**Kick-off: collet chuck for 40-taper machining centres**

Job shops need a holder that joins a BT40 spindle to round-shank drills, end mills and taps. We will make an ER25 collet chuck, about 3,000 a year, mid-priced and sold ready for 12 mm shanks.

**Fits the machine**
- BT40 to MAS 403: 7:24 taper, 44.45 mm at the gauge line, 65.4 mm long.
- Flange 63 mm across, 2 to 27 mm ahead of the gauge line. Changer groove 60 degrees, 10 mm wide, centred at 16.6 mm.
- Two drive-key slots 16.1 mm wide, floors 22.6 mm from the axis.
- Pull stud M16 with a 17 mm pilot. Drawbar pull up to 12 kN.

**Fits customers' spares**
- ISO 15488 ER25 collets and M32 x 1.5 nuts.

**Targets**
- Front face 100 mm from the gauge line, within 0.5 mm, with a 12 mm shank.
- The front end reaches 60 mm into a 50 mm bore.
- At most 1.8 kg without stud or tool.
- Grips across a collet's full 1 mm range and holds 50 N·m on a 12 mm shank.
- Survives hand tightening to 120 N·m and 2 kN of side force at the front face.
- Tool run-out at the nose under 0.025 mm.
- 12,000 rpm at balance grade G6.3.
- Insertion depth can be preset over 15 mm for shanks of 8 mm and up.
- Passes spindle coolant at up to 20 bar.
- The collet comes free when the setter undoes the chuck, with no hammering.

**Maker**
A CNC turning, milling and grinding shop working in batches. It has no forge or press, and no wheel for cutting narrow slits in hardened steel.

---

**What the brief loads**

The cutting loads are modest: 2 kN at the front face is 200 N·m at the gauge line. The setter's spanner is harsher. With friction at 0.12, 120 N·m is shared between the nut's thread and its cone: 120 / (2.4 + 2.7 mm) ≈ 23.5 kN of thrust. An 8 degree seat turns that into 23.5 / tan(8° + 6.8°) ≈ 89 kN of radial squeeze. Grip on a 12 mm shank is then 89 kN x 0.12 x 6 mm ≈ 64 N·m.

**From spindle to collet**

1. **One body from taper to nose.** A separate screwed-in nose would allow a shorter blank, but its joint would add run-out between taper and collet seat. In one piece, the seat can be ground while the body is held on its own finished taper.

2. **A 42 mm barrel.** A 32 mm barrel, as slim as the nose thread, would clear more work. Treated as an even tube with a 16 mm bore, 73 mm long, it bends about 26 µm under 2 kN; a 42 mm one bends about 8 µm. The nut is 42 mm anyway, so the slim barrel gains no reach into a bore. A 3 mm fillet joins barrel to flange.

3. **Nose and seat.** The seat is 25 mm at its mouth, 8 degrees a side, and runs into an 18 mm clearance bore. The mouth stands 88.7 mm ahead of the gauge line, which puts the open collet's face at 100.4 mm. Gripping a 12 mm shank takes about 0.4 mm off: from 100.0 the tight face would end at 99.6 and leave only 0.1 mm for tolerances of up to 0.45 mm. The wall under the thread root is about 2.7 mm just behind the mouth's lead-in. The squeeze spreads to 89,000 / (π x 21.9 x 21.2) ≈ 61 MPa, so hoop stress there is 61 x 12.4 / 2.7 ≈ 280 MPa. The tough core of 20MnCr5, which yields at about 540 MPa in this section, carries that.

4. **20MnCr5, case-hardened, with soft threads.** Taper and seat must resist wear. A case deep enough to grind would harden the 1.5 mm pitch teeth right through and make them brittle, so all three threads are stopped off before carburising.

**Closing and freeing the collet**

5. **Buy the collet.** Its narrow slits are cut after hardening, which this shop cannot do. A catalogue ER25 collet for 12 to 11 mm shanks is also what customers replace it with.

6. **Enough nut travel.** Closing 1 mm needs 0.5 / tan 8° + 0.5 / tan 30° = 4.4 mm of nut travel, about three turns. The nut then reaches 12.7 mm along the 14 mm nose thread. The worst case for the thread is a full-size shank: 7.3 mm of full thread is engaged, and shear is 23,500 / (π x 30.2 x 7.3 x 0.75) ≈ 45 MPa.

7. **An off-centre lip pulls the collet out.** An 8 degree cone is close to the friction angle, so the collet can stay wedged.
   - A concentric lip with 1.5 mm of overlap would need the head to shrink 3 mm. The eight 0.6 mm slits open at its face allow 4.8 / π ≈ 1.5 mm.
   - A 25.7 mm opening set 1.35 mm off centre overlaps the 26 mm head by 1.5 mm on one side and clears it on the other. The collet hooks in aslant and is pushed straight.

8. **Balance the lip.** G6.3 at 12,000 rpm allows 5 µm x 1.59 kg ≈ 8.0 g·mm. The off-centre opening leaves the nut with about 12. Five 2 mm holes, 5.5 mm deep at 18.5 mm radius on the lip's side, remove 5 x 0.136 g x 17.3 mm ≈ 11.7 g·mm.

9. **Slots for the spanner.** A hexagon inside 42 mm is 36.4 mm across flats and leaves 2.2 mm over the thread for the nut's whole length. Six slots, 6 mm wide and 3 mm deep, thin the ring only locally and end 5 mm short of its rear face. The nut is C45, hardened for the slot flanks and the cone.

**Setting depth and passing coolant**

10. **A backup screw in the body.** A stop carried by the pull stud would change with every user's stud. An M16 x 2 screw passes through the 18 mm bore from the nose and sets the tool's end 34 to 54 mm behind the collet's face. At 34 mm it still has 17.8 mm of full thread engaged. It is 42CrMo4.

11. **Coolant through the middle.** The body's passage is 14 mm and the screw's hole 5.2 mm. That hole also serves as pilot for a hexagon socket at each end. The screw can be turned through the collet, or from the rear through a stud drilled 6 mm. A solid shank resting on a plain spigot would block the hole, so a slot 4 mm wide and 3 mm deep crosses the spigot's face and lets coolant round the shank and out by the collet's slits. Its two ends open 2 x 4 x 3 = 24 mm² to the hole's 21 mm², and 4.5 mm of full socket is left behind it.

**Making 3,000 a year**

- **Body:** turned from both ends of 65 mm bar; forging would save chips, but the shop has no forge. The slots are milled with round ends. After hardening, the taper, flange and barrel are ground, then the nose thread and seat in one holding on the taper. The 43.4 mm neck between taper and flange lets the wheel run out. The body is balanced last.
- **Nut:** turned and threaded from bar. The lip opening, balance holes and slots are milled, then it is hardened, the cone ground, and the nut blackened. A recess behind the cone clears the wheel. A side cutter makes the slots, so they run out on a blended ramp.
- **Backup screw:** turned and threaded from bar, both sockets broached, the spigot's slot milled, hardened, blackened.
- **Bought:** the collet. Pull stud and tool are the user's.

**Putting it together**

1. Wash and oil the body.
2. Run the backup screw in from the nose.
3. Hook the collet into the nut and push it straight. It must never go into the body first.
4. Screw nut and collet onto the nose until the cones touch.
5. The user fits stud and tool, tightens, brings the backup screw up from the rear, then measures length and run-out.

**Check against the brief**

| Target | Verdict |
|---|---|
| BT40 and ER25 interfaces | Met at nominal sizes |
| 12 kN drawbar pull | Met: about 20 MPa thread shear with 16 mm of stud engaged, against a shear yield of about 0.58 x 540 ≈ 310 MPa |
| 100 mm ± 0.5 with a 12 mm shank | To be tested: 100.4 at first touch, about 100.4 - 0.4 = 100.0 after an estimated quarter turn to grip, which leaves 0.5 mm for tolerances where up to 0.45 mm is expected |
| 60 mm into a 50 mm bore | Met: 42 mm across, 48 at the flange fillet; at least 68 mm of reach with the nut fully in |
| 1.8 kg | Met: 1.59 kg |
| Full 1 mm range | To be tested on an 11 mm shank: lip and nose end 0.58 mm apart at nominal sizes, but only about 0.13 mm after the estimated tolerance and give. The tolerances must be added up first, and the nose's face cut back if they can close the gap |
| 50 N·m on 12 mm | About 64 by calculation; to be tested |
| 120 N·m tightening, 2 kN side force | Met by calculation: 280 MPa hoop at the nose's mouth; at its root, about 25 MPa bending on top of 62 MPa tension; the core yields at about 540 MPa |
| Run-out 0.025 mm | To be tested: 0.005 allowed at the seat plus 0.015 in the collet |
| G6.3 at 12,000 rpm | To be tested on the balancer |
| 15 mm of depth setting | Met: 20 mm with the supplied collet, 16 with small collets that have no rear counterbore, 15.7 with a 16 mm shank, which stops at the body's M16 thread |
| Coolant at 20 bar | To be changed, then tested: with a solid shank resting on the screw, the spigot's slot opens 24 mm² to the hole's 21 mm². A shank of 14 mm or more set right back against the body's thread still blocks it, so that thread's mouth needs relief grooves before release; they aren't in the model yet. A plain collet leaks through its slits |
| Freed without hammering | To be tested; the lip starts pulling after about 0.4 mm on a 12 mm shank and 1.2 mm on an 11 mm one |
| Mid price | Not costed |

**Trade-offs I accept, and what stays open**

- An 11 mm shank brings the nut's face back to 96.0 mm, so tool length is measured after every tightening.
- The 0.6 mm between lip and nose must cover an estimated 0.45 mm of tolerance and give.
- The lead-in of the off-centre opening runs on into the nut's thrust cone and takes up to 0.6 mm off about 104 degrees of it. The cone bears on the rest, so run-out must be measured with the nut tight. This stays open: the lead-in must be redrawn to end in the recess, and the balance holes matched to it.
- The backup screw has no lock and no front stop. Bringing it up lightly against the tightened tool is what keeps it in place; that is done from the rear, so a solid stud goes in afterwards.
- Full coolant pressure at the tool's tip needs a sealed collet.
- The first bodies need two checks: that the stopped-off threads stayed tough, and that the nose thread runs true to the seat.

design.py (build123d, millimetres) builds the pieces and their assembly, and ends with product, the parts list, where each made piece names the folder of its shop programs. Its other words: bodies: what moves as one, the first standing still; joins: how the copies of a body hold; joints: a tree, each at 0 in the pose drawn; holds_by: the pair that keeps a setting, or hand, or load; order: each copy with the way it comes from, and how far; show: about six seconds of the product at work; stands: false if it is held, hung or bolted down; mounted: what a wall, door or bench holds; comes_out: pulls right out; part_of: the larger machine; yearly: how many are made in a year; spec: the ratings, loads, sizes and flows of such a product; turn: leaves its place by turning.

FILE: design.py
"""BT40 collet chuck for ER25 collets, 100 mm gauge length."""
from math import radians, tan

from build123d import *


# BT40 shank (MAS 403); the body's origin is on the gauge line
GAUGE_D, TAPER_L, TAPER = 44.45, 65.4, 7 / 24
FLANGE_D, FLANGE_BACK, FLANGE_FRONT = 63, -2, -27
VEE_Z, VEE_W, VEE_ROOT_D, VEE_ANGLE = -16.6, 10, 53, 30
KEY_W, KEY_FLOOR, KEY_L, KEY_ROOT_R = 16.1, 22.6, 21, 0.5
NECK_D, NECK_R = 43.4, 0.5  # grinding relief under the taper
TIP_BREAK, BREAK = 0.8, 0.5

# BT40 pull stud seat
PILOT_D, PILOT_L = 17, 7
PILOT_RELIEF_D, PILOT_RELIEF_W = 17.6, 2
STUD_D, STUD_PITCH, STUD_DEPTH = 16, 2, 35
PASSAGE_D = STUD_D - STUD_PITCH

# Barrel and ER25 nose (ISO 15488)
GAUGE_L = 100.4  # at the cones' first touch; gripping a full-size shank takes 0.4 off
BARREL_D, BARREL_END, BARREL_FILLET = 42, -73.4, 3
THREAD_D = 32
THREAD_PITCH, THREAD_L, THREAD_LEAD_IN = 1.5, 14, 1
SEAT_D, SEAT_ANGLE = 25, 8
LEAD_IN_L, LEAD_IN_ANGLE = 0.6, 30  # at the seat's mouth and on the nut's lip
BORE_D, BORE_DEPTH = 18, 37
ROOT_R = 0.4  # at the nose's shoulder

# Bought ER25 collet (ISO 15488) for shanks of 12 to 11; its origin is on its face
COLLET_D, COLLET_L, SHANK_D, CLOSING = 26, 34, 12, 1
HEAD_L, HEAD_ANGLE = 5, 30
GROOVE_D, GROOVE_W, MOUTH_BEHIND_HEAD = 22, 3.1, 6.7
SLITS, SLIT_W, SLIT_WEB, SLIT_WHEEL_D = 16, 0.6, 2, 100

# ER25 nut; its origin is on its face
NUT_D, NUT_L, NUT_FACE_D, NUT_BEVEL, NUT_BLEND, NUT_BREAK = 42, 20, 31, 30, 1.5, 0.8
SLOTS, SLOT_W, SLOT_FLOOR, SLOT_L, SLOT_RAMP = 6, 6, 18, 15, 30
SLOT_BLEND = 7  # the side cutter's radius
OPENING_D = 20.8
RECESS_D, RECESS_Z = 27, 4
LIP_FRONT, LIP_BACK, LIP_D, LIP_OFFSET = 5.3, 6.7, 25.7, 1.35
RELIEF_D, RELIEF_W = 32.4, 3
BALANCE_HOLES, BALANCE_D, BALANCE_DEPTH, BALANCE_R, BALANCE_ARC = 5, 2, 5.5, 18.5, 60
CLIP_TILT = 6  # the collet hooks over the lip aslant and is pushed straight

# Backup screw; its origin is on the face that the tool rests on
SCREW_D, SCREW_PITCH, SCREW_L, SCREW_CHAMFER = 16, 2, 35, 1.5
SPIGOT_D, SPIGOT_L = 10, 5  # the closing collet's tail passes over it
SPIGOT_SLOT_W, SPIGOT_SLOT_L = 4, 3  # lets coolant out from under a solid shank
SOCKET_AF, SOCKET_L, SOCKET_PILOT_D = 5.1, 7.5, 5.2  # for a 5 mm key
TOOL_DEPTH, TOOL_DEPTH_MAX = 44, 54  # from the collet's face

SEAT_SLOPE, HEAD_SLOPE = tan(radians(SEAT_ANGLE)), tan(radians(HEAD_ANGLE))
LEAD_IN_W = LEAD_IN_L * tan(radians(LEAD_IN_ANGLE))
MOUTH_Z = HEAD_L + MOUTH_BEHIND_HEAD
NOSE_Z = MOUTH_Z - GAUGE_L
SEAT_END = NOSE_Z + (SEAT_D - BORE_D) / 2 / SEAT_SLOPE
BORE_END = NOSE_Z + BORE_DEPTH
SCREW_THREAD_START = BORE_END + (BORE_D - SCREW_D) / 2
TAP_LEAD = 1.5 * SCREW_PITCH
SCREW_THREAD_END = TOOL_DEPTH_MAX + SCREW_L - SCREW_CHAMFER + TAP_LEAD - GAUGE_L
VEE_ROOT_W = VEE_W - (FLANGE_D - VEE_ROOT_D) * tan(radians(VEE_ANGLE))
BEVEL_L = (NUT_D - NUT_FACE_D) / 2 * tan(radians(NUT_BEVEL))
OPENING_L = HEAD_L - (COLLET_D - OPENING_D) / 2 / HEAD_SLOPE
RAMP_Z = SLOT_L - (NUT_D / 2 - SLOT_FLOOR) / tan(radians(SLOT_RAMP))
NUT_TRAVEL = CLOSING / 2 / SEAT_SLOPE + CLOSING / 2 / HEAD_SLOPE  # to close the collet fully


def taper_r(z):
    return (GAUGE_D - TAPER * z) / 2


def seat_r(depth):
    """Radius of the 8 degree cone at a depth behind the chuck's mouth."""
    return SEAT_D / 2 - depth * SEAT_SLOPE


def head_r(z):
    """Radius of the 30 degree cone of collet and nut."""
    return COLLET_D / 2 - (HEAD_L - z) * HEAD_SLOPE


def corner(sketch, r, z):
    return sketch.vertices().sort_by_distance((r, z, 0))[0]


def make_body():
    flange, barrel, nose = FLANGE_D / 2, BARREL_D / 2, THREAD_D / 2
    with BuildPart() as body:
        with BuildSketch(Plane.XZ) as outline:
            Polygon((0, NOSE_Z), (nose, NOSE_Z), (nose, BARREL_END), (barrel, BARREL_END),
                    (barrel, FLANGE_FRONT), (flange, FLANGE_FRONT), (flange, FLANGE_BACK),
                    (NECK_D / 2, FLANGE_BACK), (NECK_D / 2, 0), (taper_r(0), 0),
                    (taper_r(TAPER_L), TAPER_L), (0, TAPER_L), align=None)
            chamfer(corner(outline, nose, NOSE_Z), THREAD_LEAD_IN)
            for r, z in (barrel, BARREL_END), (flange, FLANGE_FRONT), (flange, FLANGE_BACK):
                chamfer(corner(outline, r, z), BREAK)
            for z in 0, FLANGE_BACK:
                fillet(corner(outline, NECK_D / 2, z), NECK_R)
            fillet(corner(outline, nose, BARREL_END), ROOT_R)
            fillet(corner(outline, barrel, FLANGE_FRONT), BARREL_FILLET)
            fillet(corner(outline, taper_r(TAPER_L), TAPER_L), TIP_BREAK)
            # Tool changer's V-groove
            Polygon((VEE_ROOT_D / 2, VEE_Z - VEE_ROOT_W / 2), (flange, VEE_Z - VEE_W / 2),
                    (flange, VEE_Z + VEE_W / 2), (VEE_ROOT_D / 2, VEE_Z + VEE_ROOT_W / 2),
                    align=None, mode=Mode.SUBTRACT)
        revolve(axis=Axis.Z)
        # Collet seat, backup screw thread and coolant passage
        with BuildSketch(Plane.XZ):
            Polygon((0, NOSE_Z), (seat_r(LEAD_IN_L) + LEAD_IN_W, NOSE_Z),
                    (seat_r(LEAD_IN_L), NOSE_Z + LEAD_IN_L), (BORE_D / 2, SEAT_END),
                    (BORE_D / 2, BORE_END), (SCREW_D / 2, SCREW_THREAD_START),
                    (SCREW_D / 2, SCREW_THREAD_END), (PASSAGE_D / 2, SCREW_THREAD_END),
                    (PASSAGE_D / 2, TAPER_L), (0, TAPER_L), align=None)
        revolve(axis=Axis.Z, mode=Mode.SUBTRACT)
        # Pull stud's thread, pilot and relief
        with Locations((0, 0, TAPER_L)):
            Hole(STUD_D / 2, STUD_DEPTH)
            CounterSinkHole(PILOT_D / 2, PILOT_D / 2 + BREAK, PILOT_L, counter_sink_angle=90)
        with BuildSketch(Plane.XY.offset(TAPER_L - PILOT_L)):
            Circle(PILOT_RELIEF_D / 2)
        extrude(amount=-PILOT_RELIEF_W, mode=Mode.SUBTRACT)
        # Drive slots, open toward the taper
        with BuildSketch(Plane.YZ.offset(KEY_FLOOR)):
            with Locations((0, FLANGE_BACK)):
                SlotOverall(2 * KEY_L, KEY_W, rotation=90)
        slot = extrude(amount=flange - KEY_FLOOR, mode=Mode.PRIVATE)
        slot = slot.fillet(KEY_ROOT_R, slot.edges().group_by(Axis.X)[0])
        with PolarLocations(0, 2):
            add(slot, mode=Mode.SUBTRACT)
    return body.part


def make_nut():
    rim, bore = NUT_D / 2, THREAD_D / 2
    with BuildPart() as nut:
        with BuildSketch(Plane.XZ) as outline:
            Polygon((OPENING_D / 2, 0), (NUT_FACE_D / 2, 0), (rim, BEVEL_L), (rim, NUT_L), (bore, NUT_L),
                    (bore, LIP_BACK + RELIEF_W), (RELIEF_D / 2, LIP_BACK + RELIEF_W), (RELIEF_D / 2, LIP_BACK),
                    (GROOVE_D / 2, LIP_BACK), (GROOVE_D / 2, LIP_FRONT), (RECESS_D / 2, LIP_FRONT),
                    (RECESS_D / 2, RECESS_Z), (head_r(RECESS_Z), RECESS_Z), (OPENING_D / 2, OPENING_L), align=None)
            chamfer(corner(outline, rim, NUT_L), NUT_BREAK)
            fillet(corner(outline, rim, BEVEL_L), NUT_BLEND)
        revolve(axis=Axis.Z)
        # Off-centre opening: it leaves the extractor lip on one side
        with Locations((-LIP_OFFSET, 0, LIP_BACK)):
            CounterSinkHole(LIP_D / 2, LIP_D / 2 + LEAD_IN_W, LIP_BACK - RECESS_Z, 2 * LEAD_IN_ANGLE)
        # Holes that balance the lip; they end short of the spanner slots, wherever those lie
        with Locations((0, 0, NUT_L)):
            with PolarLocations(BALANCE_R, BALANCE_HOLES, -BALANCE_ARC / 2, BALANCE_ARC, endpoint=True):
                Hole(BALANCE_D / 2, BALANCE_DEPTH)
        # Spanner slots
        with BuildSketch(Plane.XZ) as groove:
            Polygon((SLOT_FLOOR, 0), (rim, 0), (rim, SLOT_L), (SLOT_FLOOR, RAMP_Z), align=None)
            fillet(corner(groove, SLOT_FLOOR, RAMP_Z), SLOT_BLEND)
        slot = extrude(amount=SLOT_W / 2, both=True, mode=Mode.PRIVATE)
        with PolarLocations(0, SLOTS):
            add(slot, mode=Mode.SUBTRACT)
    return nut.part


def make_collet():
    bore, back, tail = SHANK_D / 2, HEAD_L + GROOVE_W, seat_r(COLLET_L - MOUTH_Z)
    with BuildPart() as collet:
        with BuildSketch(Plane.XZ) as outline:
            Polygon((bore, 0), (head_r(0), 0), (COLLET_D / 2, HEAD_L), (GROOVE_D / 2, HEAD_L),
                    (GROOVE_D / 2, back), (seat_r(back - MOUTH_Z), back),
                    (tail, COLLET_L), (bore, COLLET_L), align=None)
            for r, z in (bore, 0), (bore, COLLET_L), (tail, COLLET_L):
                chamfer(corner(outline, r, z), BREAK)
        revolve(axis=Axis.Z)
        # Slits in opposite pairs, by turns from the face and from the rear
        for k in range(SLITS // 2):
            wheel_z = SLIT_WEB + SLIT_WHEEL_D / 2 if k % 2 else COLLET_L - SLIT_WEB - SLIT_WHEEL_D / 2
            with BuildSketch(Plane.XZ.rotated((0, 0, k * 360 / SLITS))):
                with Locations((0, wheel_z)):
                    Circle(SLIT_WHEEL_D / 2)
            extrude(amount=SLIT_W / 2, both=True, mode=Mode.SUBTRACT)
    return collet.part


def make_backup_screw():
    bore, spigot, crest = SOCKET_PILOT_D / 2, SPIGOT_D / 2, SCREW_D / 2
    with BuildPart() as screw:
        # The sockets' pilot runs through and passes the coolant
        with BuildSketch(Plane.XZ) as outline:
            Polygon((bore, 0), (spigot, 0), (spigot, SPIGOT_L), (crest, SPIGOT_L), (crest, SCREW_L), (bore, SCREW_L),
                    align=None)
            chamfer(corner(outline, spigot, 0), BREAK)
            fillet(corner(outline, spigot, SPIGOT_L), ROOT_R)
            for z in SPIGOT_L, SCREW_L:
                chamfer(corner(outline, crest, z), SCREW_CHAMFER)
        revolve(axis=Axis.Z)
        # A socket at each end: the key comes through the collet, or through a pull stud drilled 6
        with BuildSketch(Plane.XY, Plane.XY.offset(SCREW_L - SOCKET_L)):
            RegularPolygon(SOCKET_AF / 2, 6, major_radius=False)
        extrude(amount=SOCKET_L, mode=Mode.SUBTRACT)
        # Coolant slot across the spigot's face
        with BuildSketch(Plane.XY):
            Rectangle(SCREW_D, SPIGOT_SLOT_W)
        extrude(amount=SPIGOT_SLOT_L, mode=Mode.SUBTRACT)
    return screw.part


if __name__ == "__main__":
    assembly = Compound(children=[
        Location((0, 0, GAUGE_L)) * make_body(),  # Body-1
        Location((0, 0, 0)) * make_nut(),  # Nut-1
        Location((0, 0, 0)) * make_collet(),  # Collet-1
        Location((0, 0, TOOL_DEPTH)) * make_backup_screw(),  # Backup screw-1
    ])

UP, DOWN = [0, 0, 1], [0, 0, -1]
NUT_TIGHT = round(360 * NUT_TRAVEL / THREAD_PITCH)
NUT_OFF = -round(360 * (NUT_L - MOUTH_Z) / THREAD_PITCH)
NUT_GRIP = 90  # from the cones' first touch to a tight grip on a full-size shank


def thread(male, d, pitch, z0, z1):
    return {"male": male, "d": d, "pitch": pitch, "from": [0, 0, z0], "to": [0, 0, z1]}


product = {
    "name": "BT40 ER25 collet chuck, 100 mm gauge length",
    "yearly": 3000,
    "part_of": "machining centre",
    "stands": False,
    "mounted": ["Body-1"],  # by its taper, in the spindle
    "pieces": {
        "Body": {"folder": "body", "material": "case-hardening steel 20MnCr5", "finish": "polished steel",
                 "threads": [thread(True, THREAD_D, THREAD_PITCH, NOSE_Z, NOSE_Z + THREAD_L),
                             thread(False, SCREW_D, SCREW_PITCH, SCREW_THREAD_START, SCREW_THREAD_END),
                             thread(False, STUD_D, STUD_PITCH, TAPER_L - PILOT_L - PILOT_RELIEF_W, TAPER_L - STUD_DEPTH)]},
        "Nut": {"folder": "nut", "material": "steel C45", "finish": "blackened steel",
                "threads": [thread(False, THREAD_D, THREAD_PITCH, NUT_L, LIP_BACK + RELIEF_W)]},
        # A catalogue collet: hardened and ground solid, slit last, run-out 0.015
        "Collet": {"bought": "ER25 collet 12-11 mm, ISO 15488 form B", "material": "spring steel", "finish": "polished steel"},
        "Backup screw": {"folder": "backup_screw", "material": "alloy steel 42CrMo4", "finish": "blackened steel",
                         "threads": [thread(True, SCREW_D, SCREW_PITCH, SPIGOT_L, SCREW_L)]},
    },
    "bodies": {"holder": ["Body-1"], "nut": ["Nut-1"], "collet": ["Collet-1"], "screw": ["Backup screw-1"]},
    "joins": [["Collet-1", "Nut-1", "snap"]],  # the collet's head springs past the lip
    "joints": [
        # From 0 on the collet springs shut until the tool's shank stops it, going in 3.6 mm to the nut's 4.4;
        {"name": "clamp", "type": "screw", "on": "holder", "moves": "nut", "at": [0, 0, MOUTH_Z], "axis": UP,
         "pitch": THREAD_PITCH, "range": [NUT_OFF, NUT_TIGHT], "comes_out": True, "holds_by": ["Nut-1", "Body-1"]},
        # The collet turns freely in the nut; once in its seat it stands still while the nut's cone slides on it
        {"name": "swivel", "type": "hinge", "on": "nut", "moves": "collet", "at": [0, 0, HEAD_L], "axis": UP},
        # From the open collet's rear to the thread's run-out; with the collet off it also screws out at the nose
        {"name": "depth", "type": "screw", "on": "holder", "moves": "screw", "at": [0, 0, TOOL_DEPTH], "axis": UP,
         "pitch": SCREW_PITCH, "range": [360 * (z - TOOL_DEPTH) / SCREW_PITCH for z in (COLLET_L, TOOL_DEPTH_MAX)],
         "holds_by": ["Backup screw-1", "Body-1"]},  # thread friction; in use it is brought up against the tool
    ],
    "order": [
        {"put": ["Body-1"]},
        {"put": ["Backup screw-1"], "from": DOWN, "travel": 70},
        {"group": "nose", "steps": [
            {"put": ["Nut-1"]},
            {"put": ["Collet-1"], "turn": {"at": [SHANK_D / 2, 0, MOUTH_Z], "axis": [0, 1, 0], "angle": CLIP_TILT},
             "path": [[-LIP_OFFSET, 0, LIP_BACK - HEAD_L], [0, 0, NUT_L]]}]},
        {"put": ["@nose"], "from": DOWN, "travel": 30},
    ],
    "show": [{"move": {"clamp": NUT_OFF}, "seconds": 2}, {"move": {"clamp": 0}, "seconds": 2},
             {"move": {"clamp": NUT_GRIP, "swivel": -NUT_GRIP}, "seconds": 1}, {"move": {"depth": -720}, "seconds": 1}],
    "spec": {
        "size": [FLANGE_D, FLANGE_D, GAUGE_L + TAPER_L], "grams": 1590,
        "mates": [["Body-1", "BT40 holder"], ["Body-1", "BT40 stud seat"], ["Body-1", "ER25 chuck"],
                  ["Nut-1", "ER25 nut"], ["Collet-1", "ER25 collet"]],
        # The cutting force comes through the tool's shank, which fills and props the collet
        "loads": [{"joint": "clamp", "newton_metres": 120},
                  {"on": "Collet-1", "newtons": 2000, "way": [1, 0, 0], "at": [0, 0, 0]}],
        # With a drilled pull stud; an open collet lets the coolant out by its slits, a sealed one only through the tool
        "flows": [{"of": "coolant", "bar": 20, "in": [0, 0, GAUGE_L + TAPER_L - 1], "out": [0, 0, 1], "bore": 5}],
    },
}
